# Powered arm support for overhead work

**Who and why**
- Assemblers, fitters and drillers hold tools above shoulder height for hours, and their shoulders wear out.
- They need a powered exoskeleton, worn on the body, that helps to lift both upper arms.

**What it must do**
- Assist each arm with up to 10 kg, applied at the upper arm 200 to 250 mm from the shoulder.
- Follow the arm from 30° behind hanging to 135° forward, at 200°/s.
- Let the arms spread sideways and cross the chest.
- Run from a removable 36 V battery, with two hours of held full assistance.

**Fit**
- Hips 300 to 320 mm wide.
- 430 to 490 mm clear across the shoulders, with the arms ahead.
- Upper arms 90 to 115 mm across.
- 25 mm of adjustment for back length.

**Limits**
- Mass: 6.5 kg with battery.
- Nothing more than 100 mm outside the upper arm, as users work between racks and inside vehicle bodies.
- Mean pressure on the back: 20 kPa at most. No assist load on the neck or the tops of the shoulders.

**Safety and environment**
- A stop button that works without software.
- With the power off, the wearer can still lower the arms.
- Indoors, dry, dusty, up to 30 °C. Full assistance may be held without a pause.
- Metal within reach stays under 48 °C, the ISO 13732-1 limit for ten minutes' contact.

**Volume and supply**
- 100 a year.
- We assemble and test in house. Suppliers cover casting, forging, moulding, composites, sheet and tube work, machining, gear cutting, grinding, heat treatment, printing in plastic and metal, sewing, painting and circuit boards.

## Design

**1. What the arms ask for**

- I let the cuff slide from 190 to 270 mm from the shoulder, which covers the brief's 200 to 250 mm.
- At 270 mm, 10 kg needs 98 N × 0.27 m = 26.5 N m. The drive's own weight, about 1.55 kg at 0.15 m, adds 2.3 N m. The joint must hold 28.8 N m.
- With both arms forward the load stands about 0.485 m ahead of the column: 196 N × 0.485 m = 95 N m. This sizes the frame. The drives and cuffs, 33 N at about 0.36 m, add 12 N m, which I leave to its margins.

**2. Motors at the arms, not at the waist**

Waist motors with pull cables would lighten the arms. On a 40 mm radius the cable would pull 28.8 / 0.04 = 720 N across every shoulder hinge, and drag the linkage with it. Each arm therefore gets its own drive, and only electric cables cross the hinges.

**3. A flat drive: motor beside the upper arm, gears at the pivot**

- The motor is a bought frameless one, 60 mm across, rated 0.5 N m.
- A two-stage planetary gives 5 × 4 = 20 to 1. With the motor directly on it, the motor would need 28.8 / (20 × 0.8) = 1.8 N m. A third stage would make the stack about 37.5 + 8 + 25.5 = 71 mm. The arm's side lies 22 mm further in, so that is 93 mm before any cover or encoder.
- I put the motor 169.6 mm down the arm instead. A 9 mm toothed belt on 15 and 72 teeth adds 4.8 to 1, for 96 to 1 in all. The housing's face stands 61 + 22 = 83 mm outside the arm.
- Holding takes 28.8 / (96 × 0.8) = 0.375 N m of motor torque. The rated 0.5 N m gives 38 N m.
- At 4,000 rpm the arm moves at 250°/s.
- Both stages share one 72-tooth ring gear in 42CrMo4. Four second-stage planets carry 38 / (4 × 0.0192) = 495 N each on 6 mm pins in needle bearings.
- The cuff's axis lies 75 mm inward of the output bearing, so 98 N tilts it with 7.4 N m. One crossed roller bearing, 40 × 65 × 10, takes that in 10 mm of width.
- There is no brake, so an unpowered arm can be lowered. A 4 mm hardened pin meets two lugs 5° beyond the controller's limits of −36° and 150°.

**4. Weighing the force at the cuff**

Two leaves in the cuff bracket, 2.5 mm thick, 9.5 mm high and 22 mm long, bend to an S. Each carries 49 N: 49 × 11 / 9.9 mm³ = 54 MPa at its ends. The cuff's offset also twists and pulls the pair, which brings the worst corner to about 110 MPa. A strain gauge on one leaf lets the controller regulate force, not only position.

**5. Three upright hinges for a moving shoulder**

- A ball joint would follow the shoulder, but the load would roll the drive round the arm. Parallel upright hinges cannot roll it. They fold as the arm spreads or crosses the chest.
- From the head behind the upper back, two links a side form a parallelogram. A single link would carry an arm's whole 47.5 N m in its 14 mm stem: 183 MPa. With two sharing equally it is 92 MPa, even if all of it bends the stem. The cross threads lie along the neutral axis.
- Each stem pulls out in three 12 mm steps and is held by two M4 screws. This sets the shoulder width.
- The link hinges have 8 mm hardened pins, stepped to 6 mm, in lined bushes 22 mm apart. 23.7 N m gives 1.08 kN, or 30 MPa on the smaller bush. These hinges have no motor; the wearer's arm guides them.
- Links and carriers are milled from 7075, the forks from titanium. A fork's worst notch sees an estimated 200 MPa. 7075 bears 250 MPa of pulsing load, a margin of 1.25 where 1.5 is usual. Ti-6Al-4V bears about 500 MPa, a margin of 2.5, for 150 g more on the pair.

**6. A metal spine inside light shells**

- A load-bearing nylon column is tempting, as a shell is needed anyway. Even as a closed 64 × 48 × 2 box it would lean about 5° under 95 N m over 270 mm. A 30 × 20 × 2 tube in 6061 leans 1.9°, at 85 MPa.
- The mast's seat is clamped round the tube, which has no hole where it bends most. Slots in the mast give 30 mm of back length.
- An 8 mm 6061 yoke wraps the hips and returns about 34 N m to them through a wide belt. The remaining 61 N m pushes on the back 0.323 m higher: 189 N. Two pads of 76 × 84 mm, one each side of the spine, spread it to 15 kPa.
- Hips fit between two 16 mm pads, 293 mm apart. Without the pads it is 325 mm, but the model still glues them in: they need hook-and-loop backs to come off.

**7. Power, stop and heat**

- Ten 18650 cells in series give 36 V and 108 Wh. The pack slides into a latched dock on the lower back.
- The stop button's two contacts each open one of two switches in series in the drives' supply, without software.
- The motor housing and its exposed aluminium cap are the heat sink. I estimate 14 W of winding loss at full hold and at most 0.6 W/K shed by the whole drive, so a rise of 23 K or more. Thermistors ease the torque to keep the cap under 48 °C. A full hold at 30 °C allows 18 K × 0.6 W/K = 10.8 W at most, the driver board's heat included: the motor needs a longer stack, still wound for 4,000 rpm and sized once the drive's cooling is measured, at some cost in width and mass.

**8. Cables**

One braided loom an arm carries power and CAN. It runs through the column tube, along the upper link, and into the housing near the pivot, with a free length at each hinge. Slit eyes and grommets let it be fitted with its plugs on.

**9. Making 100 a year**

- Shells, dock, cuffs and guards: PA12, sintered. At this volume moulds for such large curved shells would hardly be used. The hip shells are bonded from three sections each, so that they fit the printer.
- Structural pieces: milled, mostly from 7075 (the head is 6061, the forks are titanium), with reamed bush seats.
- Column tube: bent soft, aged, then drilled. Yoke: laser-cut, rolled, drilled and tapped.
- Gears: turned, hobbed or broached. Planets and suns are hardened.
- Belt, padding and straps: laser-cut and sewn.
- Bought: motors, bearings, bushes, toothed belts, cells, buttons, connectors, buckles and screws.

**10. Assembly and service**

1. Bolt the tube to the yoke, clamp on the mast's seat, fit the main board and close the column.
2. Fit head and mast, then pin on links, forks and swing links.
3. Build each drive from its chassis: output bearing, gears, driver board, motor, belt, encoders, bracket, shells, carrier and cuff. Pin it to its swing link.
4. Lay the looms; close their covers and guards.
5. Fit hip shells, dock, belt, harness and battery.

The pack comes out by hand. The drive's outer shell comes off after the cap's tab and eleven screws. The loom unplugs behind its own cover.

**11. Check against the brief**

| Target | Verdict |
|---|---|
| 10 kg an arm | Met by the drive: 28.8 N m needed at the longest setting, 38 N m at the motor's rated torque. The fork's fatigue life is to be tested |
| −30° to 135° | Missed by about 3° behind the body: the drive turns from −36° to 150°, but the linkage leans 9° back, which makes it about −27° to 159° from hanging. The stop lugs and the controller's limits must turn back by the same 9°, for about −36° to 150°, once the cuff's way past the shoulder strap is settled. Unless the hinges spread the arm, the cuff meets that strap about 20° forward of hanging, and the miss is about 50° |
| 200°/s | To be tested under full load; 4,000 rpm gives 250°/s |
| Arms spread and cross the chest | To be tested on wearers; the arm must be raised before it crosses |
| 100 mm outside the arm | Met: 84 mm, over the screw heads on the cap's tab, which leaves 16 mm for the longer motors |
| 36 V, removable | Met: 10 × 3.6 V = 36 V, in a latched dock |
| Two hours held | To be tested: 108 Wh / (28 W of winding loss + 10 W allowed for electronics) = 2.8 h |
| Hips | To be tested on wearers: 293 mm with the pads, 325 mm without; between the two, foam and belt must make up the difference |
| Back length | Met: 30 mm, for the 25 mm asked |
| Shoulder width | To be tested on wearers; estimate 422 to 499 mm |
| Arm size | To be tested on wearers; estimate 80 to 125 mm |
| 20 kPa on the back | To be tested: 15 kPa, or about 17 kPa with the weight of drives and cuffs, if the hips do return 34 N m. If they returned none, 95 / 0.323 = 294 N would make 23 kPa, so the belt's share must be measured before release |
| No load on neck or shoulder tops | To be tested: the frame leads the assist load to the hips and back, but the shoulder straps take a share if the belt slips |
| Stop without software | Met: the button's contacts act directly on the two supply switches |
| Dust | To be tested: the output bearing is sealed and the gears are covered, but each drive's shell has four vents |
| Arms lowered unpowered | To be tested for effort, and for the cuff's way past the shoulder strap, which it meets about 20° forward of hanging unless the hinges spread the arm; nothing locks |
| Under 48 °C, full hold at 30 °C | Missed: the cap stays under 48 °C, but an unbroken full hold is eased above 25 °C, perhaps sooner |
| 6.5 kg | Missed: estimate 7.6 kg |

Weak spots:
- The mass comes from putting a full drive on each arm and from milled linkages. There is no cheap cure: will the buyer take 7.6 kg, plus what longer motors add?
- The 200 MPa in the fork's worst notch is an estimate, and a break would drop a raised arm with its tool: the fork needs a fatigue test.
- The loom flexes at the arm pivot on about 14 mm radius where 18 mm is usual. It needs a wider bend there, or a cable made for 14 mm, and its life needs a cycle test.
- On its way down, about 20° forward of hanging, the cuff's shell meets the shoulder webbing unless the hinges spread the arm. How far the arm must spread, or where the strap must run instead, has to be worked out and tried on wearers.

Open points:
- Before anyone wears it: the forks' fatigue test, and the cuff's way past the shoulder strap worked out.
- Before release: that way tried on wearers, the belt's share measured, the longer motors, the turned stop lugs, the removable hip pads, the loom's wider bend or other cable with its cycle test, and the buyer's answer on mass.

The model that follows has no cure for the strap yet, nor the longer motors, the turned lugs, the removable hip pads or the loom's wider bend or other cable.

design.py (build123d, millimetres) builds the pieces and their assembly, and ends with product, the parts list, where each made piece names the folder of its shop programs. Its other words: bodies: what moves as one, the first standing still; joins: how the copies of a body hold; joints: a tree, each at 0 in the pose drawn; flexible: thin and springy; stops: copies that meet at the end of a range; loops: pins that close a linkage; couples: gears, screws, belts and cables; order: each copy with the way it comes from, and how far; show: about six seconds of the product at work; stands: false if it is held, hung or bolted down; mounted: what a wall, door or bench holds; carries: the load of its use; yearly: how many are made in a year; spec: the ratings, loads, sizes and flows of such a product; drives: what moves each axis; tools: tool points with their payload; harnesses: wires and cables with their ends, holds and runs, cut to length. Part 1 of 5:

FILE: design.py
"""Powered shoulder-assist exoskeleton. x points to the wearer's back, y to the wearer's right, z up from the wings' lower edge."""
import math
from collections import defaultdict
from functools import cache

from build123d import *


LEFT, RIGHT = -1, 1
SIDE = {LEFT: "left", RIGHT: "right"}
UPPER, LOWER = 1, -1

# A1 to A3 are upright, so that the load cannot roll the drive; they fold to follow the wearer's shoulders
BLADE, BLADE_RANGE = 46, (5, 55)  # A1: the links' sweep, forward of straight across
SWING, FOLD, HINGE_RANGE = 111, 79, (15, 135)  # A2: the swing link, outward of straight ahead; A3: the drive, inward from the swing link
LIFT, LIFT_RANGE = 27, (-36, 150)  # A4: forward of the linkage's own down
WIDENED, WIDTH_STEP = 0, 12  # the links pull out by up to three steps: 420 to 500 mm between the loom guards in a forward lift
OVERTRAVEL = 5  # from the controller's limits to the hard stops

# Fits and threads
PRESS, TIGHT, SLIP, PLAY, BOND = 0.02, 0.03, 0.02, 0.04, 0.05  # under a ground pin or a bearing; between made pieces and under an h6 pin; pushed in by hand; running; bonded
LEAD_IN = 0.4
PITCH = {2.5: 0.45, 3: 0.5, 4: 0.7, 5: 0.8, 8: 1.25}
CLEAR = {2.5: 2.9, 3: 3.4, 4: 4.5, 5: 5.5}
COUNTERBORE = {3: 6.2, 4: 8, 5: 9.5}
INSERT_L = {3: 4, 4: 6}
BOSS = {3: 8.6, 4: 11}
WALL, SKIN, SEAM = 2, 1.5, 0.3  # printed shells; those that carry no load; between them

# Spine: column and hip lie on one arc
SPINE_R, SPINE_X, SPINE_Z = 700, -6, 260  # radius and crown of the back face
COLUMN_W, COLUMN_D, COLUMN_FOOT, COLUMN_TOP = 64, 48, 203, 460  # the seam at the foot lets the shells fit the printer
COVER_D = 9  # depth of the covers on the wearer's side
BACK_BEVEL, FRONT_BEVEL = 12, 6
COLUMN_SCREWS, COLUMN_SCREW_Y = (283, 372), 20
STRIP_W, STRIP_T, STRIP_SINK, STRIP_Z = 10, 2, 0.5, (214, 364)
BOSS_RISE, WELL_FLOOR, COLUMN_WELL, BELT_PAD = {3: 3, 4: 0.5}, {3: 8, 4: 10}, 26, 22
GROOVE_Z, GROOVE_DEPTH, GROOVE_CUT = (215, 400), (35, 41), 0.7  # the groove along the column's seam
FLUTE_Z, FLUTE_W, FLUTE_DEPTH = (226, 378), 18, 4  # the long slot on the wearer's side
LIGHT_X, LIGHT_W, LIGHT_DEPTH, LIGHT_HOLES, LIGHTS, LIGHT_WAY = (-65, 48), 14, 12, [(-28, 0), (28, 0)], [(x, 0) for x in range(-42, 43, 28)], 7  # the charge gauge behind the window
GROMMET_Y, GROMMET_DEPTH, GROMMET_HOLE, LOOM_D, LOOM_Y = 8, 27, 12, 5, 7  # the holes pass the looms' plugs
LOOM_SLIT = 4  # a loom is pressed sideways into its eyes
HIP_PLAN, HIP_PLAN_Z = [(400, 15.5), (124, 70.5)], 80  # radius and angle of the back face's arcs, from the middle outward
BOND_Y, BOND_FLANGE = 75, 8  # the hip's shell and cover are each sintered in three sections, bonded beside the dock and painted over
HIP_LEAN, WING_SWEEP = 14, 32  # how the middle sections and the wings lie to their own axes
WING_D, WING_TAPER, WING_WALL = 28, (50, 200), 1.8  # the wings' depth, where it goes over from the column's, and their outer wall
# Rows across the left wing: way round the hip and height, on its upper and on its lower edge
HIP_ROWS = [(32, 245, -32, 245), (32, 225, -32, 225), (32, 205, -32, 205), (35, 178, -38, 150), (43, 152, -48, 80), (56, 134, -44, 16), (75, 123, -12, 0),
            (103, 118, 52, 0), (142, 117, 126, 0), (190, 121, 190, 0), (237, 132, 237, 1), (273, 143, 273, 4), (299, 138, 297, 8), (320, 120, 314, 11),
            (333, 92, 329, 14), (347, 72, 343, 17), (363, 57, 357, 20)]
HIP_SCREWS = [(31, 156, 3), (50, 122, 3), (101, 103, 3), (100, 13, 3), (277, 127, 4), (311, 104, 4)]  # way round, height, thread
PANEL = [(-290, 72, 0), (-220, 86, 8), (-165, 124, 40), (-108, 90, 40), (-118, 44, 30), (-152, -8, 0), (-290, -8, 0)]  # from the side: x, z, corner radius
PANEL_GAP = 0.8
PANEL_SCREWS = [(245, 32), (339, 40), (316, 68)]
ANCHOR_WAY, ANCHOR_Z, ANCHOR_PROUD = 130, 103, 2  # where a harness strap is screwed to a wing
WING_HOLES, WING_HOLE_D = [(153, 101), (164, 17)], 3.5
SOUND_HOLES, SOUND_HOLE_D, SOUND_DEPTH = range(38, 67, 7), 4, 22  # in the hip's underside, below the sounder
SOCKET_Z, POWER_Z, STOP_Z = 121, 149, 175
SOCKET_D, POWER_D, STOP_D = 12, 12, 16
SOCKET_PROUD, POWER_PROUD, STOP_PROUD, PLUG_L, PLUG_NOSE = 2, 3, 4, 32, 8
FITTING_FACE, FITTING_BACK, FITTING_DEPTH = 1, -2.5, -10  # their flats outside and inside, and their terminals

# Frame inside the shells: both arms at full assistance bend mast and core with 95 N m, and the hips return 34 N m through the yoke
CORE_W, CORE_D, CORE_WALL, CORE_DEPTH = 30, 20, 2, 27
CORE_ANGLES, CORE_ENDS = (-11, 12), (50, 45)  # its arc, and the straight ends below and above
NUT_PLATE, NUT_PITCH, FOOT_NUT = (25, 44, 6), 32, -28
YOKE_BOLTS = [(0, FOOT_NUT + side * NUT_PITCH / 2) for side in SIDE]
CLAMPS, CLAMP_W, CLAMP_T, CLAMP_SCREW, CLAMP_EAR, CLAMP_LIP = (5, 37), 46, 6, 19, 8, 3  # the seat is clamped round the core, which has no hole where it is bent most
YOKE_T, YOKE_FLAT, YOKE_R, YOKE_ANGLE, YOKE_END = 8, 94.5, 82, 86, 42
YOKE_Y, YOKE_TAB, YOKE_FLARE = (-91, -66), -4, [(88, -66, 40), (26, -50, 30)]  # its upper edge sweeps up to the core: x, y, radius
BELT_BOLT_X, BELT_BOLT_Y, BELT_BOLT_END, YOKE_WINDOW = 26, -66, 12, (-17, 17, -84, -64, 9)
MAIN_BOARD, MAIN_AT, MAIN_HOLES, MAIN_POST = (116, 54), -85, [(x, y) for x in (-50, 50) for y in (-1, 21)], 5
BOARD_T, MAIN_NOTCH, MAIN_PLUG_X, PEG_INSET = 1.6, (36, 22), 35, 4.7
SEAT_W, SEAT_Y, SEAT_T, SEAT_FACE, SEAT_FOOT, SEAT_SINK = 36, (-17, 43), 7, 0.5, 12, 7.5

# Mast: sets the length of the back
MAST_W, MAST_Y, MAST_T = 48, (-26, 82), 12
MAST_SLOT_X, MAST_SCREWS, MAST_SPARES, MAST_RANGE = 12.5, (-11, 5), (21, 37), (-20, 10)
HEAD_FOOT, MAST_TAPER = 38, (52, 68)
HEAD_BOLTS = [(x, y) for x in (-8, 8) for y in (47, 73)]

# Linkage: a parallelogram of two links on each side of the head
LINKAGE_AT, LINKAGE_TILT = (18, 0, 471), 9
HALF_H, TIER = 30, 16  # half the linkage's height; each link's middle above or below its middle plane
HEAD_W, HEAD_WEB, CHEEK_T, GUSSET_Y = 32, 2, 5, 36
WEDGE = [(48, -HALF_H, 8), (48, -10, 8), (14, HALF_H, 5), (-18, HALF_H, 3)]  # the slanted back of head and cheeks
GUSSET = [(16, 1, 2), (38, 1, 2), (16, 27, 2)]
HEAD_POCKET = [(-22, -19, 4), (14, -19, 3), (18, -28, 4), (46, -28, 6), (46, -11, 6), (34, 3, 4), (16, 3, 5), (16, 24, 4), (12, 28, 4), (-17, 28, 4), (-34, 15, 4)]
CHEEK_BOLTS = [(-11, -24), (9, -24), (22, 8)]
PIVOT_Y, STAGGER, LINK_L = 33, 34, 105
PIN_D, JOURNAL, BUSH_OD, BUSH_L, THRUST_D, THRUST_T = 8, 7.98, 10, 6, 15, 1  # the pins are ground f7 for ISO 3547 bushes
TIP_JOURNAL, TIP_BUSH_OD, PIN_STEP = 5.98, 8, -7.5  # a link pin's thin end passes its tongue untouched
CLIPS, PIN_CLIP, WHEEL_CLIP = {5: (11, 0.7, 0.8), 7: (14, 0.9, 1)}, 5, 7  # DIN 6799 by its groove: outside, thickness, the groove's width
TONGUE_H, JAW_H, JAW_DEPTH, STOP_REACH = 12, 14.1, 14, 10
LINK_W, LINK_H, BAR_W, BAR_H = 22, 28, 18, 19
STEM_D, STEM_FOOT, STEM_ROOT_R, STEM_SCREWS, COLLAR, TONGUE_W = 14, 16, 1, (58, 82), (3, 16), 17  # a link's end slides in its bar
SLEEVE_X, SLEEVE_W, SLEEVE_H, SLEEVE_R, SLEEVE_WALL = (28, 89), 26, 30, 10, 1.6
EYE_X, EYE_Y, EYE_L, EYE_OD = 70, 16.5, 8, 9  # the loom's eye on a sleeve
SWING_AT, LUG_R = (-31, 16), 10  # A2 from the upper link's outer pivot: back, outward
FORK_OUT, FORK_IN, FORK_WALL, FORK_BACK = 15, 9, 6, 11
FORK_STRUT = 8.5  # thickness of the slanted strut, which carries the lower link's inner ear
FORK_WINDOW, FORK_EAR = [(-11, -14, 3.5), (30, -14, 3.5), (30, -3, 3.5), (16, 14, 3.5), (-11, 14, 3.5)], 2
SWING_L, SWING_W, SWING_H, PLATE_T = 70, 18, 22, 3  # A2 to A3
SWING_GAP, SWING_EAR, THROAT, STOP_FACE = 30.1, 23, 13, 6
PLATE_SCREWS, SWING_HOLES, SWING_HOLE_D = [(25, 0), (45, 0)], [(15, 0), (35, 0), (55, 0)], 12
PIN_HEAD_D, PIN_HEAD_H, PIN_WELL = 12, 1.5, 13
P_CLIP_REACH, P_CLIP_W, P_CLIP_T, P_CLIP_RISE = 11, 9, 2, 5

# Drive carrier
REACH, HINGE_Z = 60, -18.5  # A3 lies so far behind A4, and so far inward of the drive's z = 0
CARRIER_FACE, CARRIER_T, CARRIER_HALF, CARRIER_END, CARRIER_TOE = 12, 5, 28, 77, 28
CARRIER_BOLTS = [(x, y) for x in (-22, 22) for y in (-10, 10)]
CARRIER_PILOT, PILOT_H = 14, 2
SHIELD_AT, SHIELD_R, SHIELD_Z, SHIELD_SCREWS, SHIELD_EYE, HORN_R = 6, 42, (-19, -17), [(-12, -14), (-12, 14)], (-28, -14.3), 24  # the loom's guard

# Drive: x runs from A4 toward the elbow, z outward
MOTOR_X = 169.6  # centres of a 474 mm HTD 3M belt on 15 and 72 teeth
TAKE_UP = 1  # the motor slides so far each way to tension the belt
CASE_R, CASE_KNEE = 49, 95
CASE_Z = (3, 24, 61)  # inner face, seam, outer face
CASE_SHOULDER, CASE_BEVEL, CASE_CREASE, CASE_SLOPE = 41, 16, 28, 3.2
CASE_END, CASE_SCREW_R, CASE_SCREW_Z = MOTOR_X - 20, 44.4, 36
CASE_SCREWS = [(38, CASE_SCREW_R), (94, CASE_SCREW_R), (131, 37)]
DISH_R, DISH_Z = 52, (53, 56.4)  # the outer shell is dished round the cap
VENTS, VENT_Y, VENT_W = [(45, 62), (68, 85)], 44.5, 3
CAP_D, CAP_TOP, CAP_ROOF, CAP_WALL, CAP_BEVEL, CAP_RECESS = 79, 58, 3, 1.5, 3.5, 44
CAP_SCREW_R, CAP_SCREW_ANGLES, CAP_SCREW_Z, CAP_POST_R, CAP_MOUTH = 33.6, (-120, -60, 0, 60, 120), 53, 4.2, 18
TAB_X, TAB_W, TAB_T, TAB_SCREW, TAB_BEVEL = (-52, -17), 35, 2.5, (-22, 13), (5, 1.5)
BRACKET_X, BRACKET_W, BRACKET_ROOT, BRACKET_NECK, BRACKET_Z, BRACKET_FLOOR = (154, 306), 56, 46, 212, (-2, 7.5), 1
BRACKET_SCREWS, BRACKET_SINK, BRACKET_SEAT, BRACKET_FORK = [(x, y) for x in (160, 175) for y in (-17, 17)], 0.6, 181, (178, 11)
FLEXURE_X, FLEXURE_T = (184, 206), 2.5  # two leaves in the bracket's root weigh the lifting force
HOOD_X, HOOD_Z = (144, 206), (-4.5, -2.7)  # the inner shell covers them
CHANNEL_Y, CHANNEL_W, CHANNEL_X = 18, 15.5, (213, 303)
NOTCHES = range(230, 291, 20)
CUFF_AT, CUFF_RANGE = (270, 11, -68), (-80, 0)  # the pad ends 250 to 330 mm from the shoulder
CUFF_R, PAD_T, PAD_L, PAD_SHIFT, PAD_ANGLES = 46, 6, 112, 4, (-115, 235)
CUFF_L, CUFF_WALL, CUFF_ANGLES = 84, 3, (-20, 135)
SADDLE_X, SADDLE_LAND, SADDLE_SCREW, SADDLE_LIP, STRAP_WAY = (0, 36), 16.5, 28, 2.5, 4  # the saddle reaches over the strap, and its root passes under the drive
CUFF_GUSSET_AT, CUFF_GUSSET_R = (-7, 12), 51
STRAP_W, STRAP_T, STRAP_AT, STRAP_START, STRAP_LAP, STRAP_PILE, STRAP_FLAT = 38, 1.5, 38, 160, 120, 0.4, 2

# Inside the drive
CHASSIS_Z, CHASSIS_R, CHASSIS_WAIST, CHASSIS_END_R = (8, 13), 39.7, 29, 37
CHASSIS_WINDOW, CHASSIS_HOLE = (46, 101, -16, 16), (22, 20)
SHELL_SCREWS = [(x, y) for x in (70, 128) for y in (-23.5, 23.5)]
OUTPUT_BORE, OUTPUT_OD, OUTPUT_Z, OUTPUT_PITCH, OUTPUT_LIP, OUTPUT_SHOULDER = 40, 65, (2, 12), 52, 57, 44  # crossed roller bearing
NIP = 0.15  # the ring gear stands so far off the chassis, so that its screws clamp the bearing
FLANGE_R, FLANGE_Z, FLANGE_PILOT = 28, (-6.5, -0.5), 20
FLANGE_BOLT_R, FLANGE_BOLT_Z, FLANGE_DOWEL, DOWEL_D = 15, -2.2, 30, 4
LUG_W, STOP_PIN_AT, STOP_PIN_L, FINGER_GUARD, DOWEL_L = 7, (36.3, 0), 16, 1.2, 8
MODULE, BACKLASH, RING_TEETH = 0.8, 0.06, 72
SUN_TEETH, PLANET_TEETH, PLANETS = {1: 18, 2: 24}, {1: 27, 2: 24}, {1: 3, 2: 4}
PLANET_Z, PLANET_PIN, PLANET_BORE = {1: (31.3, 35.3), 2: (18.3, 26.3)}, {1: 4, 2: 6}, {1: 5.5, 2: 10}
PLANET_PIN_Z = {1: (27.2, 35.2), 2: (12.5, 26.5)}
HUB_TOP, SPIDER_Z, SPIDER_HEX, SPIDER_LOBE = 18, (27.2, 30.8), 13, 5
SUN_Z, GEAR_SHIM, SHIM_SINK, DISC_D, DISC_BORE = (18.3, 26.9), {1: (8, 0.5), 2: (12, 0.3)}, 0.2, 46, 15.3  # DIN 988 shims; the second sun floats 0.2 between two of them
RING_OD, RING_FOOT, RING_RELIEF, RING_TEETH_Z, RING_SCREW_R, RING_SCREW_Z, RING_LUG_R = 64.6, 18, 60, (18.2, 35.5), 36.9, 36, 3
RING_SCREW_ANGLES = range(30, 360, 60)
GEAR_COVER_Z, GEAR_COVER_ROOF, BOSS_OD = (32, 37.5), 35.7, 20
BALL_BORE, BALL_OD, BALL_W, BALL_LIP, BALL_SHOULDER = 8, 16, 5, 14, 10.4  # bearing 688
BALL_SEAT = BALL_OD - 0.01  # N6
SLIM_OD, SLIM_W, SLIM_LIP, SLIM_SHOULDER = 14, 4, 12.6, 9.8  # bearing MR148
SLIM_SEAT = SLIM_OD - 0.01  # N6
INPUT_BEARINGS, MOTOR_BEARINGS = (35.7, 39.7), (22.5, 32.5)
SHIM_T, SHAFT_FLAT, SHAFT_TOP, INPUT_TOP = 1.5, 3.3, 50.6, 50
BELT_PITCH, BELT_TEETH, BELT_W, BELT_Z, BELT_LAND, BELT_BACK, BELT_TOOTH = 3, 158, 9, 45, 0.38, 0.8, (0.82, 1.1)
WHEEL_TEETH, PINION_TEETH, PINION_BORE, PINION_FLAT = 72, 15, 6, 2.5
TOOTH_DEPTH, TOOTH_ROOT_R, TOOTH_TIP_R, TOOTH_TIP_AT = 1.28, 0.9, 0.3, 1.22  # the HTD 3M groove, with flanks that open 7 degrees
WHEEL_Z, WHEEL_BORE, PINION_Z, PINION_FLANGE = (40, 50), 61, (39, 51), 18
WHEEL_HUB_Z, WHEEL_WEB, WHEEL_HOLE, WHEEL_HOLE_R = (43.7, 47.3), 45.3, 16, 19.5
STRUT_X, STRUT_W, STRUT_T = 44, 10, 2  # takes the belt's pull from the motor to the gear cover
STATOR_OD, STATOR_ID, STATOR_Z, WINDING_H, WINDING_D = 60, 43, (18.5, 28.5), 4.5, (45.6, 56.4)
ROTOR_OD, ROTOR_ID, ROTOR_Z = 41.8, 33, (16.5, 30.5)
BELL_Z, BELL_BORE, BELL_HOLE, SHAFT_FOOT, SHAFT_COLLAR = (15, 20), 30, 10.5, 11.2, 13
HOUSING_OD, HOUSING_ROOF, HOUSING_TOP, HOUSING_ROOM, HOUSING_LUG_R, LEAD_NOTCH = 64, 36, 38.5, 58, 3.6, 13.6
SENSOR_D, SENSOR_L, SENSOR_AT, SENSOR_Z = 2.4, 5, (-38.5, 10), 14.5  # the thermistor that watches housing and cap
MAGNET_D, MAGNET_H, MAGNET_SINK, MOTOR_MAGNET_Z, OUTPUT_MAGNET_Z = 6, 2.5, 1.5, 10.2, 50.9
ROD_D, ROD_TIP, ROD_FOOT, ROD_HEAD, ROD_WAY = 4, 3, 8.5, 8, 4.5
ENCODER_X, ENCODER_W, ENCODER_T, ENCODER_HOLES, ENCODER_EAR, ENCODER_POST, ENCODER_Z = (-7, 42), 19, 1, [(38.5, -10), (38.5, 10)], 3.5, 18, 7.8
DRIVER_X, DRIVER_W, DRIVER_Z, DRIVER_HOLES = (43, 109), 72, 16, [(x, y) for x in (50, 90) for y in (-24, 24)]
DRIVER_PLUGS = {"motor encoder": 17, "gauge": -17, "output encoder": (56, -9), "thermistor": (98.7, 20.7)}
LOOM_PLUG, LOOM_PEG, LOOM_HOLE, LOOM_EYE, LOOM_SLOPE, LOOM_COVER_T = 90.7, 4.32, (55, 88, -10, 10), (55, -0.5), 45, 1.5
GAUGE_AT, GAUGE = (sum(FLEXURE_X) / 2, FLEXURE_T - BRACKET_ROOT / 2, sum(BRACKET_Z) / 2), (14, 7, 0.6)

# Battery and dock: x to the wearer's right, y up the spine, z backward
PACK_HEIGHT, PACK_W, PACK_H, PACK_Z, PACK_SPLIT, PACK_BEVEL = 58, 140, 73, (3.8, 54.4), 27, 5
DOCK_Z, DOCK_BANDS, DOCK_T, DOCK_SCREWS = (0.5, 3.5), (30, 49), 2.5, [(x, y) for x in (-24, 24) for y in (-20, 20)]
LATCH_ROOT, LATCH_AT, LATCH_END, LATCH_W, LATCH_BARB, LATCH_GUARD = 31, 61, 77, 16, 2.2, 6
DOCK_FLARE, KEY_Y, KEY_W, KEY_H = (6, 3), -28, 3, 1.5  # the first hoop's mouth; a rib that lets the pack in one way only
CELL_D, CELL_L, CELL_BORE, CELL_PITCH, CELL_X, CELL_ROWS = 18.5, 65.2, 18.8, 20, -47.5, (21.8, 41.8)  # 18650 at its largest
INSULATOR_T, CELL_PAD_T = 0.3, 5
HOLDER_Y = (4, 18)
NICKEL_W, NICKEL_T, NICKEL_TAB = 6, 0.3, 4
GUARD_X, GUARD_H, GUARD_Z, GUARD_LEAD, WAKE_AT = (-57, 58), 64, 9.7, (45, 6), (27, -3)  # the protection board
PACK_SCREWS, LEAD_AT, LEAD_D, GLAND_D, GLAND_H = [(-63.5, 28), (63.5, 20)], (56, 38), 4.8, 8, 14

# Belt and harness: stations are point, width, bend radius
WAIST_T, WAIST_H, WAIST_DEPTH, WAIST_HALF, WAIST_FRONT, WAIST_Z, WAIST_R = 1, 120, 60, 163, -364, 102, (82, 125)
WAIST_DROP, LINING_T, LINING_HOLE = -21, 8, 12  # the lining's holes pass the bolts
BELT_DISC, BELT_SPIGOT = (36, 1.5), (14, 2.5)  # across and high; the bolts' heads lie flush in them
HIP_PAD, HIP_PAD_AT = (68, 100, 16), 112
FLAP_T, FLAP_ANGLE, FLAP_SEWN, FLAP_TIP, FLAP_PAD_T, FLAP_HEM, PATCH_HEM = 1.5, 33, 48, 12, 4, 4, 14
LOOP_T, LOOP_ANGLE = 1, 66  # 200 mm of loop cloth for the flap's hooks
HARNESS_T, HARNESS_W, HARNESS_R, HARNESS_Z, HARNESS_FACE, HARNESS_SCREW, HARNESS_FROM = 5, 55, 60, 425, 49.5, 17, 17
BACK_Y, BACK_Z, BACK_GAP, BACK_SWEEP, BACK_SCREW_Z = (-44, 40), (-10, -7), 24, 14, -5.5  # the back plate leaves the spine free between its wings
BACK_PAD_W, BACK_PAD_T, BACK_CORNER, BACK_RIBS, BACK_POST, BACK_SEAT = 76, 10, 22, (-32, 0, 9), 33, (-42, -22)
HARNESS_WAY = [((-140, -66, 540), (0.85, 0, 0.5)), ((-226, -78, 538), (0, -0.25, 0.95)), ((-320, -88, 420), (-0.65, -0.45, 0.5)),
               ((-297, -104, 318), (-0.7, -0.7, 0.05)), ((-186, -166, 207), (-0.4, -0.85, -0.25))]  # corners, each with the normal of the stretch before it
WEBBING_W, WEBBING_T = 25, 1.5
BAR_D, LOCK_AT, LOCK_BAR, LOCK_PINCH, SEWN_END, STRAP_TAIL = 5, 2, 6, (12, 16), 36, 32  # the ladder lock on the shoulder strap
SIDE_STRAP_RUN, SIDE_STRAP_R, SIDE_STRAP_NORMAL, ANCHOR_TURN, ANCHOR_RUN = 45, 30, (0, -1, -0.2), 58, (46, -16)
CHEST_AT, CHEST_X, CHEST_R, CHEST_TAIL, BUCKLE, BUCKLE_BAR = 105, -345, 60, 40, (76, 32, 9), 22
SLIDER_L, SLIDER_BAR, SIDE_SLIDER, CHEST_SLIDERS = 21, 3, (-3, 60), [(0, 12), (0, 58)]  # on which flat stretch of its strap each sits, and how far along


# ---------------------------------------------------------------- features
ORIGIN = ((0, 0),)
FLIP = Rot(180, 0, 0)
ALONG_Y = Plane.XZ  # sketch in x and z; heights run toward -y
ALONG_X = Plane.YZ  # sketch in y and z; heights run toward +x


def sin(degrees):
    return math.sin(math.radians(degrees))


def cos(degrees):
    return math.cos(math.radians(degrees))


def tan(degrees):
    return math.tan(math.radians(degrees))


def polar(r, angle, about=(0, 0)):
    return about[0] + r * cos(angle), about[1] + r * sin(angle)


def around(r, angles, about=(0, 0)):
    return [polar(r, angle, about) for angle in angles]


def both(spots):
    """The spots and their mirror images across the x axis."""
    return [(x, side * y) for x, y in spots for side in SIDE]


def profile(*corners):
    """A sketch through corners (x, y) or (x, y, radius)."""
    points, runs = [Vector(*corner[:2]) for corner in corners], []
    for k, corner in enumerate(corners):
        here, r = points[k], corner[2] if len(corner) > 2 else 0
        back, on = (points[k - 1] - here).normalized(), (points[(k + 1) % len(points)] - here).normalized()
        half = back.get_angle(on) / 2
        runs.append([here + back * (r / tan(half)), here + (back + on).normalized() * (r / sin(half) - r), here + on * (r / tan(half))] if r else [here])
    edges = []
    for run, following in zip(runs, runs[1:] + runs[:1]):
        edges += [Edge.make_three_point_arc(*run)] if len(run) > 1 else []
        edges += [Edge.make_line(run[-1], following[0])] if (run[-1] - following[0]).length > 1e-6 else []
    return Face(Wire(edges))


def oblong(x0, x1, y0, y1, r=0):
    return profile((x0, y0, r), (x1, y0, r), (x1, y1, r), (x0, y1, r))


def band(*circles):
    """A sketch drawn tight round circles (x, y, radius), counter-clockwise; a negative radius is a hollow."""
    ways = [math.degrees(math.atan2(b[1] - a[1], b[0] - a[0]) - math.acos((a[2] - b[2]) / math.dist(a[:2], b[:2]))) for a, b in zip(circles, circles[1:] + circles[:1])]
    edges = []
    for k, (x, y, r) in enumerate(circles):
        come, go, following = ways[k - 1], ways[k], circles[(k + 1) % len(circles)]
        sweep = (go - come) % 360 if r > 0 else -((come - go) % 360)
        edges += [Edge.make_three_point_arc(*around(r, (come, come + sweep / 2, go), (x, y)))] if r else []
        edges.append(Edge.make_line(polar(r, go, (x, y)), polar(following[2], go, following)))
    return Face(Wire(edges))


def sector(r0, r1, a0, a1):
    inner, outer = (around(r, (a0, (a0 + a1) / 2, a1)) for r in (r0, r1))
    return Face(Wire([Edge.make_three_point_arc(*outer), Edge.make_line(outer[2], inner[2]), Edge.make_three_point_arc(*inner), Edge.make_line(inner[0], outer[0])]))


def lobed(r, lobe_at, lobe_r, angles, blend):
    """A circle with round lobes, blended into it; with a negative lobe_r they stand into the circle."""
    way = math.copysign(1, lobe_r)
    far, near = r + way * blend, abs(lobe_r) + blend
    spread = math.degrees(math.acos((far ** 2 + lobe_at ** 2 - near ** 2) / (2 * far * lobe_at)))
    edges, angles = [], list(angles)
    for angle, following in zip(angles, angles[1:] + [angles[0] + 360]):
        lobe, touches = Vector(polar(lobe_at, angle)), []
        for turn in (angle - spread, angle + spread):
            centre, foot = Vector(polar(far, turn)), Vector(polar(r, turn))
            touches.append(centre + (lobe - centre).normalized() * blend)
            edges.append(Edge.make_three_point_arc(foot, centre + ((foot + touches[-1]) / 2 - centre).normalized() * blend, touches[-1]))
        edges.append(Edge.make_three_point_arc(touches[0], polar(lobe_at + lobe_r, angle), touches[1]))
        edges.append(Edge.make_three_point_arc(*around(r, (angle + spread, (angle + following) / 2, following - spread))))
    return Face(Wire(edges))


def pad(sketch, z0, z1, on=Plane.XY, mode=Mode.ADD):
    return extrude(on.offset(min(z0, z1)) * sketch, amount=abs(z1 - z0), dir=on.z_dir, mode=mode)


def pocket(sketch, z0, z1, on=Plane.XY):
    pad(sketch, z0, z1, on, Mode.SUBTRACT)


def rod(d, z0, z1, spots=ORIGIN, on=Plane.XY, mode=Mode.ADD):
    with Locations([on.location * Pos(x, y, (z0 + z1) / 2) for x, y in spots]):
        Cylinder(d / 2, abs(z1 - z0), mode=mode)


def bore(d, z0, z1, spots=ORIGIN, on=Plane.XY):
    rod(d, z0, z1, spots, on, Mode.SUBTRACT)


def spun(*corners):
    """The solid that a half section (radius, z) sweeps round the z axis."""
    return Solid.revolve(Plane.XZ * profile(*corners), 360, Axis.Z)


def turned(*steps, edge=LEAD_IN):
    """A stepped round: z, diameter, z, diameter, ..., z, with both ends chamfered."""
    corners = [(d / 2, z) for k, d in enumerate(steps[1::2]) for z in steps[2 * k:2 * k + 3:2]]
    (r0, z0), (r1, z1) = corners[0], corners[-1]
    add(spun((0, z0), (r0 - edge, z0), (r0, z0 + edge), *corners[1:-1], (r1, z1 - edge), (r1 - edge, z1), (0, z1)))


def seat(d, mouth, floor, spots=ORIGIN, on=Plane.XY, edge=LEAD_IN):
    """A bore with a lead-in or a countersink at its mouth."""
    tool = spun((0, mouth), (d / 2 + edge, mouth), (d / 2, mouth + math.copysign(edge, floor - mouth)), (d / 2, floor), (0, floor))
    add([on.location * Pos(x, y) * tool for x, y in spots], mode=Mode.SUBTRACT)


def tapped(d, mouth, floor, spots=ORIGIN, on=Plane.XY):
    """A blind thread, drilled two pitches deeper."""
    bore(d, mouth, floor, spots, on)
    bore(d - PITCH[d], floor, floor + math.copysign(2 * PITCH[d], floor - mouth), spots, on)


def peg(on, d, z0, z1):
    return Solid.make_cylinder(d / 2, abs(z1 - z0), on.offset(min(z0, z1)))


def slab(sketch, z0, z1, on=Plane.XY):
    return Solid.extrude(on.offset(z0) * sketch, on.z_dir * (z1 - z0))


def in_frame(frame, part):
    """A piece that was shaped in its place in the product, about its own axes."""
    with BuildPart() as piece:
        add(frame.inverse() * part)
    return piece.part


def other_hand(part):
    with BuildPart() as twin:
        add(part.mirror(Plane.XZ))
    return twin.part


# ---------------------------------------------------------------- sculpted bodies
def back_x(z):
    return SPINE_X - SPINE_R + math.sqrt(SPINE_R ** 2 - (z - SPINE_Z) ** 2)


def on_spine(angle):
    """The plane that touches the back face: x to the wearer's right, y up the spine, z backward."""
    return Plane((SPINE_X - SPINE_R * (1 - cos(angle)), 0, SPINE_Z + SPINE_R * sin(angle)), (0, 1, 0), (cos(angle), 0, sin(angle)))


def at_height(z):
    return on_spine(math.degrees(math.asin((z - SPINE_Z) / SPINE_R)))


def wrap(way, z, depth=0):
    """The point that lies so far round the hip to the left, at height z, and so deep under the back face."""
    ahead, out, turn, left = 0, 0, 0, abs(way)
    for r, angle in HIP_PLAN:
        step = min(angle, math.degrees(left / r))
        ahead, out = ahead + r * (cos(turn) - cos(turn + step)), out + r * (sin(turn + step) - sin(turn))
        turn, left = turn + step, left - r * math.radians(step)
    lean = (back_x(z) - back_x(HIP_PLAN_Z)) * cos(90 * turn / sum(angle for _, angle in HIP_PLAN))
    return Vector(back_x(HIP_PLAN_Z) + lean - ahead - left * sin(turn) - depth * cos(turn), -math.copysign(1, way) * (out + left * cos(turn) - depth * sin(turn)), z)


def frame_depth(way):
    t = min(max((abs(way) - WING_TAPER[0]) / (WING_TAPER[1] - WING_TAPER[0]), 0), 1)
    return COLUMN_D + (WING_D - COLUMN_D) * t * t * (3 - 2 * t)


def frame_section(row, slants, cover, wall):
    """The outline across one row of the back shell or of the cover; with a wall, that of the room inside."""
    top, bottom = Vector(*row[:2]), Vector(*row[2:])
    span = (bottom - top).length

    def point(along, under):
        spot = top + (bottom - top) * (along / span)
        deep = frame_depth(spot.X)
        under = (COVER_D - SEAM if cover else deep - COVER_D) + bool(wall) if under is None else under
        return wrap(spot.X, spot.Y, deep - under if cover else under)

    bevel = (FRONT_BEVEL if cover else BACK_BEVEL) - 0.6 * wall
    corner = [(wall + bevel * a, wall + bevel * b) for a, b in ((0, 1), (0, 0.7), (0.38, 0.38), (0.7, 0), (1, 0))]
    first, last = [(a * slants[0], b) for a, b in corner], [(span - a * slants[1], b) for a, b in corner[::-1]]
    across = lambda a, b, under: Edge.make_spline([point(a + (b - a) * k / 4, under) for k in range(5)], parameters=list(range(5)))
    return Wire([Edge.make_line(point(first[0][0], None), point(*first[0])), Edge.make_bezier(*(point(*p) for p in first)), across(first[-1][0], last[0][0], wall),
                 Edge.make_bezier(*(point(*p) for p in last)), Edge.make_line(point(*last[-1]), point(last[-1][0], None)), across(last[-1][0], first[0][0], None)])


def eased(rows, parts=3):
    """More rows, on curves that pass through the given ones and never overshoot them."""
    rates = [[v - u for u, v in zip(a, b)] for a, b in zip(rows, rows[1:])]
    slopes = [rates[0], *([2 * p * q / (p + q) if p * q > 0 else 0 for p, q in zip(a, b)] for a, b in zip(rates, rates[1:])), rates[-1]]
    return [[(1 + 2 * t) * (1 - t) ** 2 * a + t * (1 - t) ** 2 * p + t * t * (3 - 2 * t) * b + t * t * (t - 1) * q for a, b, p, q in zip(rows[k], rows[k + 1], slopes[k], slopes[k + 1])]
            for k in range(len(rates)) for t in (n / parts for n in range(parts))] + [rows[-1]]


@cache
def hip_body(cover=False, wall=0):
    """The left wing, flowing out of the column's foot; it runs on past the middle."""
    rows = eased(HIP_ROWS)
    rows[-1] = [v - wall * (k % 2 == 0) for k, v in enumerate(rows[-1])]
    wires = []
    for k, row in enumerate(rows):
        before, after, across = rows[max(k - 1, 0)], rows[min(k + 1, len(rows) - 1)], Vector(*row[2:]) - Vector(*row[:2])
        slants = [1 / max(sin(across.get_angle(Vector(*after[i:i + 2]) - Vector(*before[i:i + 2]))), 0.5) for i in (0, 2)]
        wires.append(frame_section(row, slants, cover, wall))
    return Solid.make_loft(wires)


@cache
def column_body(cover=False, wall=0):
    low, high = COLUMN_FOOT + SEAM - bool(wall), COLUMN_TOP - wall
    return Solid.make_loft([frame_section((COLUMN_W / 2, z, -COLUMN_W / 2, z), (1, 1), cover, wall) for z in (low + (high - low) * k / 8 for k in range(9))])


def case_outline(inset):
    knee = CASE_R - 10
    return band((0, 0, CASE_R - inset), (CASE_KNEE, knee - CASE_R, knee - inset), (MOTOR_X, 0, CAP_D / 2 - inset), (CASE_KNEE, CASE_R - knee, knee - inset))


@cache
def case_body(wall=0):
    """The drive's housing: upright sides, a wide bevel, and a face that falls from a crease toward the cap."""
    floor, top = CASE_Z[0] + wall, CASE_Z[2] - wall
    levels = [(floor, 2 + 0.4 * wall), (floor + 2 - 0.6 * wall, wall), (CASE_SHOULDER - 0.35 * wall, wall), (top, CASE_BEVEL + 0.35 * wall)]
    with BuildPart() as case:
        loft([Pos(0, 0, z) * case_outline(inset) for z, inset in levels], ruled=True)
        fillet(case.edges().filter_by_position(Axis.Z, levels[2][0] - 0.01, levels[2][0] + 0.01), 8 - wall)
        far = 2 * MOTOR_X
        pocket(profile((0, top + CASE_CREASE * tan(CASE_SLOPE)), (far, top - (far - CASE_CREASE) * tan(CASE_SLOPE)), (far, 2 * top)), -2 * CASE_R, 2 * CASE_R, ALONG_Y)
    return case.part.solid()


def folded(stations, normals):
    """Cloth or webbing through stations (point, width, bend radius), with a normal for each flat stretch.
    Gives the runs of its rulings, each (middle, half ruling, normal, flat middle, flat half ruling), and its bends (angle, radius)."""
    points = [Vector(station[0]) for station in stations]
    ways = [(b - a).normalized() for a, b in zip(points, points[1:])]
    normals = [(Vector(n) - way * Vector(n).dot(way)).normalized() for n, way in zip(normals, ways)]
    origin, ex, ey, flat = points[0], ways[0], normals[0].cross(ways[0]), Vector()
    lay = lambda v: Vector(v.dot(ex), v.dot(ey))
    runs, bends = [[(origin, ey * (stations[0][1] / 2), normals[0], flat, Vector(0, stations[0][1] / 2))]], []
    for k, (_, width, r) in enumerate(stations[1:-1], 1):
        come, go, up = ways[k - 1], ways[k], normals[k - 1]
        axis = up.cross(normals[k]).normalized()
        axis *= math.copysign(1, axis.dot(up.cross(come)))
        ahead, angle = axis.cross(up), up.get_angle(normals[k])
        rise, tangent = -math.copysign(1, normals[k].dot(ahead)), r * tan(angle / 2)
        drift = [way.dot(axis) / way.cross(axis).length * tangent for way in (come, go)]
        half, start, run = axis * (width / (come.cross(axis).length + go.cross(axis).length)), points[k] - ahead * tangent, []
        for t in (n / 8 for n in range(9)):
            base = start + axis * (t * t * drift[1] - (1 - t) ** 2 * drift[0])
            run.append((base + ahead * (r * sin(angle * t)) + up * (rise * r * (1 - cos(angle * t))), half, up * cos(angle * t) - ahead * (rise * sin(angle * t)),
                        flat + lay(base + ahead * (r * math.radians(angle * t)) - origin), lay(half)))
        runs.append(run)
        bends.append((rise * angle, r))
        origin, flat = run[-1][0], run[-1][3]
        ex, ey = (axis * e.dot(axis) + axis.cross(normals[k]) * e.dot(ahead) for e in (ex, ey))
    half = normals[-1].cross(ways[-1]) * (stations[-1][1] / 2)
    return runs + [[(points[-1], half, normals[-1], flat + lay(points[-1] - origin), lay(half))]], bends


def layer(stations, normals, out, width=None):
    """The way of a layer that lies so far outside another."""
    runs, bends = folded(stations, normals)
    ups, turns = [run[-1][2] for run in runs[:-1]], [0, *(math.copysign(1, angle) for angle, _ in bends), 0]
    return [(Vector(spot) + (a + b) * (out / (1 + a.dot(b))), width or wide, r - turn * out) for (spot, wide, r), a, b, turn in zip(stations, ups[:1] + ups, ups + ups[-1:], turns)], ups


def looped(on, x, way, tail):
    """Stations and normals of webbing that comes along a plane's x, turns round a bar at x, and runs back on itself."""
    high, lying = BAR_D + WEBBING_T, WEBBING_T + 0.1
    spots = [(high / 2, 0), (high / 2, high), (-4, high), (-10, lying), (-tail, lying)]
    return ([(on.from_local_coords((x + way * along, 0, h)), WEBBING_W, 1.5 * WEBBING_T) for along, h in spots],
            [on.z_dir * (b[0] - a[0]) - on.x_dir * (way * (b[1] - a[1])) for a, b in zip(spots, spots[1:])])


def cloth(stations, normals, thickness, holes=()):
    runs = [[Wire.make_polygon([middle + half * a + up * (b * thickness / 2) for a, b in ((-1, -1), (1, -1), (1, 1), (-1, 1))]) for middle, half, up, _, _ in run]
            for run in folded(stations, normals)[0]]
    skins = [Shell.make_loft(run) for run in runs[1:-1]] + [Shell.make_loft([a[-1], b[0]], ruled=True) for a, b in zip(runs, runs[1:])]
    body = Solid(Shell([Face(runs[0][0]), *(face for skin in skins for face in skin.faces()), Face(runs[-1][0])])).fix()
    if body.volume < 0:
        body.wrapped.Reverse()
    with BuildPart() as strip:
        add(body.cut(*holes) if holes else body, clean=False)
    return strip.part


# ---------------------------------------------------------------- the chain of frames from the head to the drive
LINKAGE = Pos(LINKAGE_AT) * Rot(0, LINKAGE_TILT, 0)


def inner_pivot(side, tier):
    return LINKAGE * Pos(STAGGER * (tier < 0), side * PIVOT_Y, tier * TIER)


def link_frame(side, tier):
    return inner_pivot(side, tier) * Rot(0, 0, side * (90 + BLADE))


def fork_frame(side):
    return LINKAGE * Pos(-(LINK_L + WIDENED) * sin(BLADE), side * (PIVOT_Y + (LINK_L + WIDENED) * cos(BLADE)))


def swing_frame(side):
    """On A2: x toward A3, z up."""
    return fork_frame(side) * Pos(SWING_AT[0], side * SWING_AT[1]) * Rot(0, 0, 180 - side * SWING)


def carrier_frame(side):
    """On A3: x toward A4, z up."""
    return swing_frame(side) * Pos(SWING_L, 0) * Rot(0, 0, side * FOLD)


def output_frame(side):
    """On A4, fast to the carrier: x down, z outward."""
    return carrier_frame(side) * Plane((REACH, side * HINGE_Z, 0), (0, 0, -1), (0, -side, 0)).location


def drive_frame(side):
    return output_frame(side) * Rot(0, 0, side * LIFT)


# ---------------------------------------------------------------- frame
FOOT, NECK = (on_spine(angle) for angle in CORE_ANGLES)
PACK = at_height(PACK_HEIGHT)
HIP = Pos(back_x(0), 0) * Rot(0, HIP_LEAN, 0)
HARNESS = at_height(HARNESS_Z).offset(-HARNESS_FACE)
CORE_BACK, CORE_FRONT = CORE_D / 2 - CORE_DEPTH, -CORE_D / 2 - CORE_DEPTH
MAST_BACK = SEAT_FACE + MAST_T
HEAD = Plane(NECK.origin, NECK.z_dir, NECK.y_dir).location
LIGHT = Plane(at_height(sum(STRIP_Z) / 2).location * Pos(0, 0, -LIGHT_DEPTH) * Rot(0, 0, 90))
GROMMETS = [(back_x(COLUMN_TOP) - GROMMET_DEPTH, side * GROMMET_Y) for side in SIDE]


def moved(plane, x, y, z=0):
    return Plane(plane.location * Pos(x, y, z))


def yoke_end(side):
    """On the outer face of the yoke's straight end, at its belt bolt."""
    arc = Pos(side * YOKE_FLAT, sum(YOKE_Y) / 2, CORE_FRONT - YOKE_T / 2 - YOKE_R) * Rot(0, side * YOKE_ANGLE, 0)
    return arc * Pos(side * (YOKE_END - BELT_BOLT_END), 0, YOKE_R + YOKE_T / 2)


def belt_bolts():
    """Each bolt's plane on the yoke's outer face, and how far inside it the belt's outer face lies."""
    corner = lambda side: FOOT.from_local_coords((side * WAIST_HALF, 0, -WAIST_DEPTH))
    planes = [(plane, side) for side in SIDE for plane in (moved(FOOT, side * BELT_BOLT_X, BELT_BOLT_Y, CORE_FRONT), Plane(FOOT.location * yoke_end(side)))]
    return [(plane, plane.to_local_coords(corner(side)).Z + WAIST_T / 2) for plane, side in planes]


def on_seam(way, z, d=3):
    """Where the bosses of shell and cover meet; z points outward."""
    return Plane(wrap(way, z, frame_depth(way) - COVER_D - BOSS_RISE[d]), (0, 0, 1), wrap(way, z) - wrap(way, z, 1))


def anchor(side):
    """The pad on a wing that the harness is screwed to: x up, z outward."""
    return on_seam(-side * ANCHOR_WAY, ANCHOR_Z).offset(frame_depth(ANCHOR_WAY) - COVER_D - BOSS_RISE[3] + ANCHOR_PROUD)


def column_screws():
    return [moved(at_height(z), side * COLUMN_SCREW_Y, 0, COVER_D + BOSS_RISE[3] - COLUMN_D) for z in COLUMN_SCREWS for side in SIDE]


def spine_band(z0, z1, depth0, depth1):
    """From the side: the spine's arc between two heights and two depths."""
    arcs = [[at_height(z).offset(-depth).origin for z in (z0, (z0 + z1) / 2, z1)] for depth in (depth0, depth1)]
    outer, inner = ([(p.X, p.Z) for p in arc] for arc in arcs)
    return Face(Wire([Edge.make_three_point_arc(*outer), Edge.make_line(outer[2], inner[2]), Edge.make_three_point_arc(*inner), Edge.make_line(inner[0], outer[0])]))


def make_column_core():
    def side_view(half, past):
        marks = [(FOOT, -CORE_ENDS[0] - past), (FOOT, 0), (on_spine(0), 0), (NECK, 0), (NECK, CORE_ENDS[1] + past)]
        back, front = ([tuple(plane.from_local_coords((0, y, way * half - CORE_DEPTH)))[::2] for plane, y in marks] for way in (1, -1))
        lines = [Edge.make_line(*pair) for pair in (back[:2], back[3:], front[:2], front[3:], (back[0], front[0]), (back[4], front[4]))]
        return Face(Wire([*lines, Edge.make_three_point_arc(*back[1:4]), Edge.make_three_point_arc(*front[1:4])]))

    with BuildPart() as core:
        pad(side_view(CORE_D / 2, 0), -CORE_W / 2, CORE_W / 2, ALONG_Y)
        pocket(side_view(CORE_D / 2 - CORE_WALL, 1), CORE_WALL - CORE_W / 2, CORE_W / 2 - CORE_WALL, ALONG_Y)
        bore(CLEAR[5], -CORE_DEPTH, -CORE_D - CORE_DEPTH, YOKE_BOLTS, FOOT)
    return core.part


def make_nut_plate():
    """Lies inside the core's foot, and leads the bolts' pull to the tube's sides."""
    wide, long, thick = NUT_PLATE
    with BuildPart() as plate:
        pad(oblong(-wide / 2, wide / 2, -long / 2, long / 2, 2), 0, thick)
        pocket(oblong(3 - wide / 2, wide / 2 - 3, 6 - NUT_PITCH / 2, NUT_PITCH / 2 - 6, 5), 0, thick)
        bore(5, 0, thick, both([(0, NUT_PITCH / 2)]))
    return plate.part


def yoke_middle():
    half = [(YOKE_FLAT, YOKE_Y[0], 0), (YOKE_FLAT, YOKE_Y[1], 0), *YOKE_FLARE, (CORE_W / 2, YOKE_TAB, 5)]
    return Face(profile(*half, *((-x, y, r) for x, y, r in half[::-1])).outer_wire(), [oblong(*YOKE_WINDOW).outer_wire()])


def yoke_tip(side):
    """About its belt bolt."""
    half, root, tip = (YOKE_Y[1] - YOKE_Y[0]) / 2, side * (BELT_BOLT_END - YOKE_END), side * BELT_BOLT_END
    return profile((root, -half), (tip, -half, BELT_BOLT_END), (tip, half, BELT_BOLT_END), (root, half))


def make_hip_yoke():
    centre = (YOKE_FLAT, CORE_FRONT - YOKE_T / 2 - YOKE_R)
    with BuildPart() as yoke:
        pad(yoke_middle(), CORE_FRONT - YOKE_T, CORE_FRONT)
        for side in SIDE:
            arc = sector(YOKE_R - YOKE_T / 2, YOKE_R + YOKE_T / 2, *sorted((90, 90 - side * YOKE_ANGLE)))
            pad(Pos(side * centre[0], centre[1]) * arc, -YOKE_Y[0], -YOKE_Y[1], ALONG_Y)
            pad(yoke_tip(side), -YOKE_T, 0, Plane(yoke_end(side)))
            bore(5, -YOKE_T, 0, on=Plane(yoke_end(side)))
        seat(CLEAR[5], CORE_FRONT - YOKE_T, CORE_FRONT, YOKE_BOLTS, edge=3)
        bore(5, CORE_FRONT - YOKE_T, CORE_FRONT, [(side * BELT_BOLT_X, BELT_BOLT_Y) for side in SIDE])
        bore(3, CORE_FRONT - YOKE_T, CORE_FRONT, [(x, MAIN_AT + y) for x, y in MAIN_HOLES])
    return yoke.part


CLAMP_SCREWS = [(side * CLAMP_SCREW, y) for y in CLAMPS for side in SIDE]


def make_core_clamp():
    with BuildPart() as bar:
        pad(oblong(-CLAMP_W / 2, CLAMP_W / 2, -SEAT_FOOT / 2, SEAT_FOOT / 2, 4), 0, CLAMP_T)
        bore(CLEAR[4], 0, CLAMP_T, [(side * CLAMP_SCREW, 0) for side in SIDE])
    return bar.part


def make_mast_seat():
    """Its two feet straddle the core, and a hook hangs on the core's end."""
    (lower, upper), half, top = CLAMPS, SEAT_FOOT / 2, CORE_ENDS[1] + CLAMP_LIP
    with BuildPart() as block:
        pad(oblong(-SEAT_W / 2, SEAT_W / 2, *SEAT_Y, 4), CORE_BACK, SEAT_FACE)
        for ends in ((SEAT_Y[0], lower - half), (lower + half, upper - half)):
            pocket(oblong(-SEAT_W, SEAT_W, *ends), CORE_BACK, SEAT_FACE - SEAT_T)
        for ends in ((lower - half, lower + half), (upper - half, top)):
            pad(oblong(-CLAMP_W / 2, CLAMP_W / 2, *ends, 4), CORE_BACK - CLAMP_LIP, CORE_BACK + CLAMP_EAR)
        pocket(oblong(-(CORE_W + SEAM) / 2, (CORE_W + SEAM) / 2, SEAT_Y[0], top), CORE_FRONT, CORE_BACK)
        pad(oblong(-CLAMP_EAR, CLAMP_EAR, CORE_ENDS[1], top), CORE_BACK - CORE_WALL, CORE_BACK)
        bore(4, CORE_BACK - CLAMP_LIP, CORE_BACK + CLAMP_EAR, CLAMP_SCREWS)
        tapped(5, SEAT_FACE, SEAT_FACE - SEAT_T - 2, [(side * MAST_SLOT_X, y) for side in SIDE for y in MAST_SCREWS + MAST_SPARES])
    return block.part


def make_mast():
    low, high = MAST_SCREWS[0] - MAST_RANGE[1], MAST_SCREWS[1] - MAST_RANGE[0]
    half = [(MAST_W / 2, MAST_Y[0], 4), (MAST_W / 2, MAST_TAPER[0], 8), (HEAD_W / 2, MAST_TAPER[1], 8), (HEAD_W / 2, MAST_Y[1], 3)]
    with BuildPart() as mast:
        pad(profile(*half, *((-x, y, r) for x, y, r in half[::-1])), SEAT_FACE, MAST_BACK)
        for x in (-MAST_SLOT_X, MAST_SLOT_X):
            pocket(oblong(x - CLEAR[5] / 2, x + CLEAR[5] / 2, low - 2.5, high + 2.5, CLEAR[5] / 2), SEAT_FACE, MAST_BACK)
        pocket(oblong(-5, 5, low, high, 4), SEAT_FACE + 2, MAST_BACK)
        seat(CLEAR[5], SEAT_FACE, MAST_BACK, HEAD_BOLTS, edge=3)
    return mast.part

def make_head():
    def laid(corners):
        return [(*tuple((HEAD.inverse() * LINKAGE * Pos(a, 0, h)).position)[::2], r) for a, h, r in corners]

    with BuildPart() as head:
        pad(profile((MAST_BACK, MAST_Y[1]), (MAST_BACK, HEAD_FOOT), *laid(WEDGE)), -HEAD_W / 2, HEAD_W / 2, ALONG_Y)
        for side in SIDE:
            pocket(profile(*laid(HEAD_POCKET)), side * HEAD_WEB / 2, side * HEAD_W / 2, ALONG_Y)
            tapped(5, side * HEAD_W / 2, side * (HEAD_W / 2 - 12.5), [spot[:2] for spot in laid([(*bolt, 0) for bolt in CHEEK_BOLTS])], ALONG_Y)
        tapped(5, MAST_BACK, MAST_BACK + 9.5, HEAD_BOLTS, ALONG_X)
    return head.part


# ---------------------------------------------------------------- shells of column and hip
def insert_hole(on, d, mouth=0):
    return peg(on, d + 1, mouth + 1, mouth - INSERT_L[d] - 1)


def screw_well(on, d, floor):
    return [peg(on, CLEAR[d], -1, floor), peg(on, COUNTERBORE[d], floor, 2 * COLUMN_D)]


def hip_stretch(y0, y1):
    return slab(oblong(-400, 100, y0, y1), -20, COLUMN_FOOT)


def bond_rib():
    return hip_stretch(-BOND_Y - WALL, WALL - BOND_Y)


def wing_frame(side):
    return Pos(back_x(HIP_PLAN_Z), side * BOND_Y) * Rot(0, 0, -side * WING_SWEEP)


def panel_prism(gap):
    outline = profile(*PANEL)
    return slab(Face(outline.outer_wire().offset_2d(gap)) if gap else outline, 100, 300, ALONG_Y)


@cache
def wing():
    """The left wing's back shell with its bosses, before the panel is parted from it."""
    bosses = [peg(on_seam(way, z, d), BOSS[d], 0, COLUMN_D) for way, z, d in HIP_SCREWS + [(*spot, 3) for spot in PANEL_SCREWS]]
    top = next(z for way, z, _, _ in HIP_ROWS if way >= BOND_Y)
    window = Solid.make_loft([frame_section((BOND_Y + way, top, BOND_Y + way, 0), (1, 1), False, BOND_FLANGE) for way in (-10, 5, 20)])
    return hip_body() - hip_body(wall=WING_WALL).cut(bond_rib(), *bosses) - window


@cache
def back_half():
    with BuildPart() as shell:
        add(wing())
        add([panel_prism(PANEL_GAP), *(cut for way, z, d in HIP_SCREWS for cut in screw_well(on_seam(way, z, d), d, WELL_FLOOR[d]))], mode=Mode.SUBTRACT)
    return shell.part


def make_hip_shell():
    fittings = [(at_height(z), d) for z, d in ((SOCKET_Z, SOCKET_D), (POWER_Z, POWER_D), (STOP_Z, STOP_D))]
    with BuildPart() as shell:
        add(back_half() & hip_stretch(-BOND_Y, 0))
        mirror(about=Plane.XZ)
        add([peg(plane, d + 7, FITTING_BACK, FITTING_FACE) for plane, d in fittings] + [peg(moved(PACK, *spot), BOSS[4], -8, DOCK_Z[0]) for spot in DOCK_SCREWS])
        add([peg(plane, d + SEAM, -5, 5) for plane, d in fittings] + [insert_hole(moved(PACK, *spot), 4, DOCK_Z[0]) for spot in DOCK_SCREWS], mode=Mode.SUBTRACT)
        bore(SOUND_HOLE_D, -1, 2 * WALL, [tuple(wrap(way, 0, SOUND_DEPTH))[:2] for way in SOUND_HOLES])
    return in_frame(HIP, shell.part)


@cache
def make_wing_shell_left():
    with BuildPart() as shell:
        add(back_half() & hip_stretch(-300, -BOND_Y))
        add(peg(anchor(LEFT), BOSS[4] + 3, -9, 0))
        add([insert_hole(anchor(LEFT), 4), *(peg(on_seam(*spot), WING_HOLE_D, 0, COLUMN_D) for spot in WING_HOLES)], mode=Mode.SUBTRACT)
    return in_frame(wing_frame(LEFT), shell.part)


def make_wing_shell_right():
    return other_hand(make_wing_shell_left())


@cache
def make_wing_panel_left():
    with BuildPart() as panel:
        add(wing())
        add(panel_prism(0), mode=Mode.INTERSECT)
        add([insert_hole(Plane(on_seam(*spot).location * FLIP), 3) for spot in PANEL_SCREWS], mode=Mode.SUBTRACT)
    return panel.part


def make_wing_panel_right():
    return other_hand(make_wing_panel_left())


@cache
def front_half():
    floor = SKIN / 2 - COVER_D - BOSS_RISE[3]
    feet = [peg(on_seam(way, z, d), BOSS[d] + 1, -COLUMN_D, 2 * WALL - COVER_D - BOSS_RISE[d]) for way, z, d in HIP_SCREWS]
    with BuildPart() as cover:
        add(hip_body(True) - hip_body(True, SKIN).cut(bond_rib(), *feet))
        add([peg(on_seam(way, z, d), BOSS[d], 1.5 * WALL - COVER_D - BOSS_RISE[d], 0) for way, z, d in HIP_SCREWS] + [peg(on_seam(*spot), BOSS[3] + 1, floor, 0) for spot in PANEL_SCREWS])
        add([peg(plane, BELT_PAD, belt, -YOKE_T) for plane, belt in belt_bolts()[:2]])
        add([insert_hole(on_seam(way, z, d), d) for way, z, d in HIP_SCREWS] + [peg(plane, CLEAR[5], belt - 1, 0) for plane, belt in belt_bolts()[:2]], mode=Mode.SUBTRACT)
        add([peg(plane, BELT_SPIGOT[0] + SEAM, belt - 1, belt + BELT_SPIGOT[1]) for plane, belt in belt_bolts()[:2]], mode=Mode.SUBTRACT)
        add([cut for spot in PANEL_SCREWS for cut in screw_well(Plane(on_seam(*spot).location * FLIP), 3, WELL_FLOOR[3])], mode=Mode.SUBTRACT)
    return cover.part


def make_hip_cover():
    with BuildPart() as cover:
        add(front_half() & hip_stretch(-BOND_Y, 0))
        mirror(about=Plane.XZ)
    return in_frame(HIP, cover.part)


@cache
def make_wing_cover_left():
    return in_frame(wing_frame(LEFT), front_half() & hip_stretch(-300, -BOND_Y))


def make_wing_cover_right():
    return other_hand(make_wing_cover_left())


def seam_grooves():
    for side in SIDE:
        pocket(spine_band(*GROOVE_Z, *GROOVE_DEPTH), side * (COLUMN_W / 2 - GROOVE_CUT), side * COLUMN_W, ALONG_Y)


def make_column_shell():
    ribs = [slab(oblong(side * (LIGHT_W / 2 + 1), side * COLUMN_W, -WALL / 2, WALL / 2), CORE_BACK, 1, at_height(z)) for z in COLUMN_SCREWS for side in SIDE]
    posts = [Plane(moved(LIGHT, *spot).location * FLIP) for spot in LIGHT_HOLES]
    bed = slab(spine_band(STRIP_Z[0] - WALL, STRIP_Z[1] + WALL, -1, STRIP_T + WALL), -STRIP_W / 2 - WALL, STRIP_W / 2 + WALL, ALONG_Y)
    with BuildPart() as shell:
        add(column_body() - column_body(wall=WALL).cut(bed, *ribs, *(peg(plane, BOSS[3], 0, COLUMN_D) for plane in column_screws())))
        add([peg(plane, BOSS[3], STRIP_T + WALL - LIGHT_DEPTH, 0) for plane in posts])
        add([cut for plane in column_screws() for cut in screw_well(plane, 3, COLUMN_WELL)] + [insert_hole(plane, 3) for plane in posts], mode=Mode.SUBTRACT)
        bore(LIGHT_WAY, 0, LIGHT_DEPTH, LIGHTS, LIGHT)
        seam_grooves()
        pocket(spine_band(STRIP_Z[0] - SEAM, STRIP_Z[1] + SEAM, -1, STRIP_T + STRIP_SINK), -STRIP_W / 2 - SEAM, STRIP_W / 2 + SEAM, ALONG_Y)
        pocket(oblong(-SEAT_W / 2 - SEAM, SEAT_W / 2 + SEAM, SEAT_Y[0] - SEAM, SEAT_Y[1] + SEAM, 4), -SEAT_T, 2, NECK)
        bore(GROMMET_HOLE, COLUMN_TOP - WALL - 1, COLUMN_TOP + 1, GROMMETS)
    return shell.part
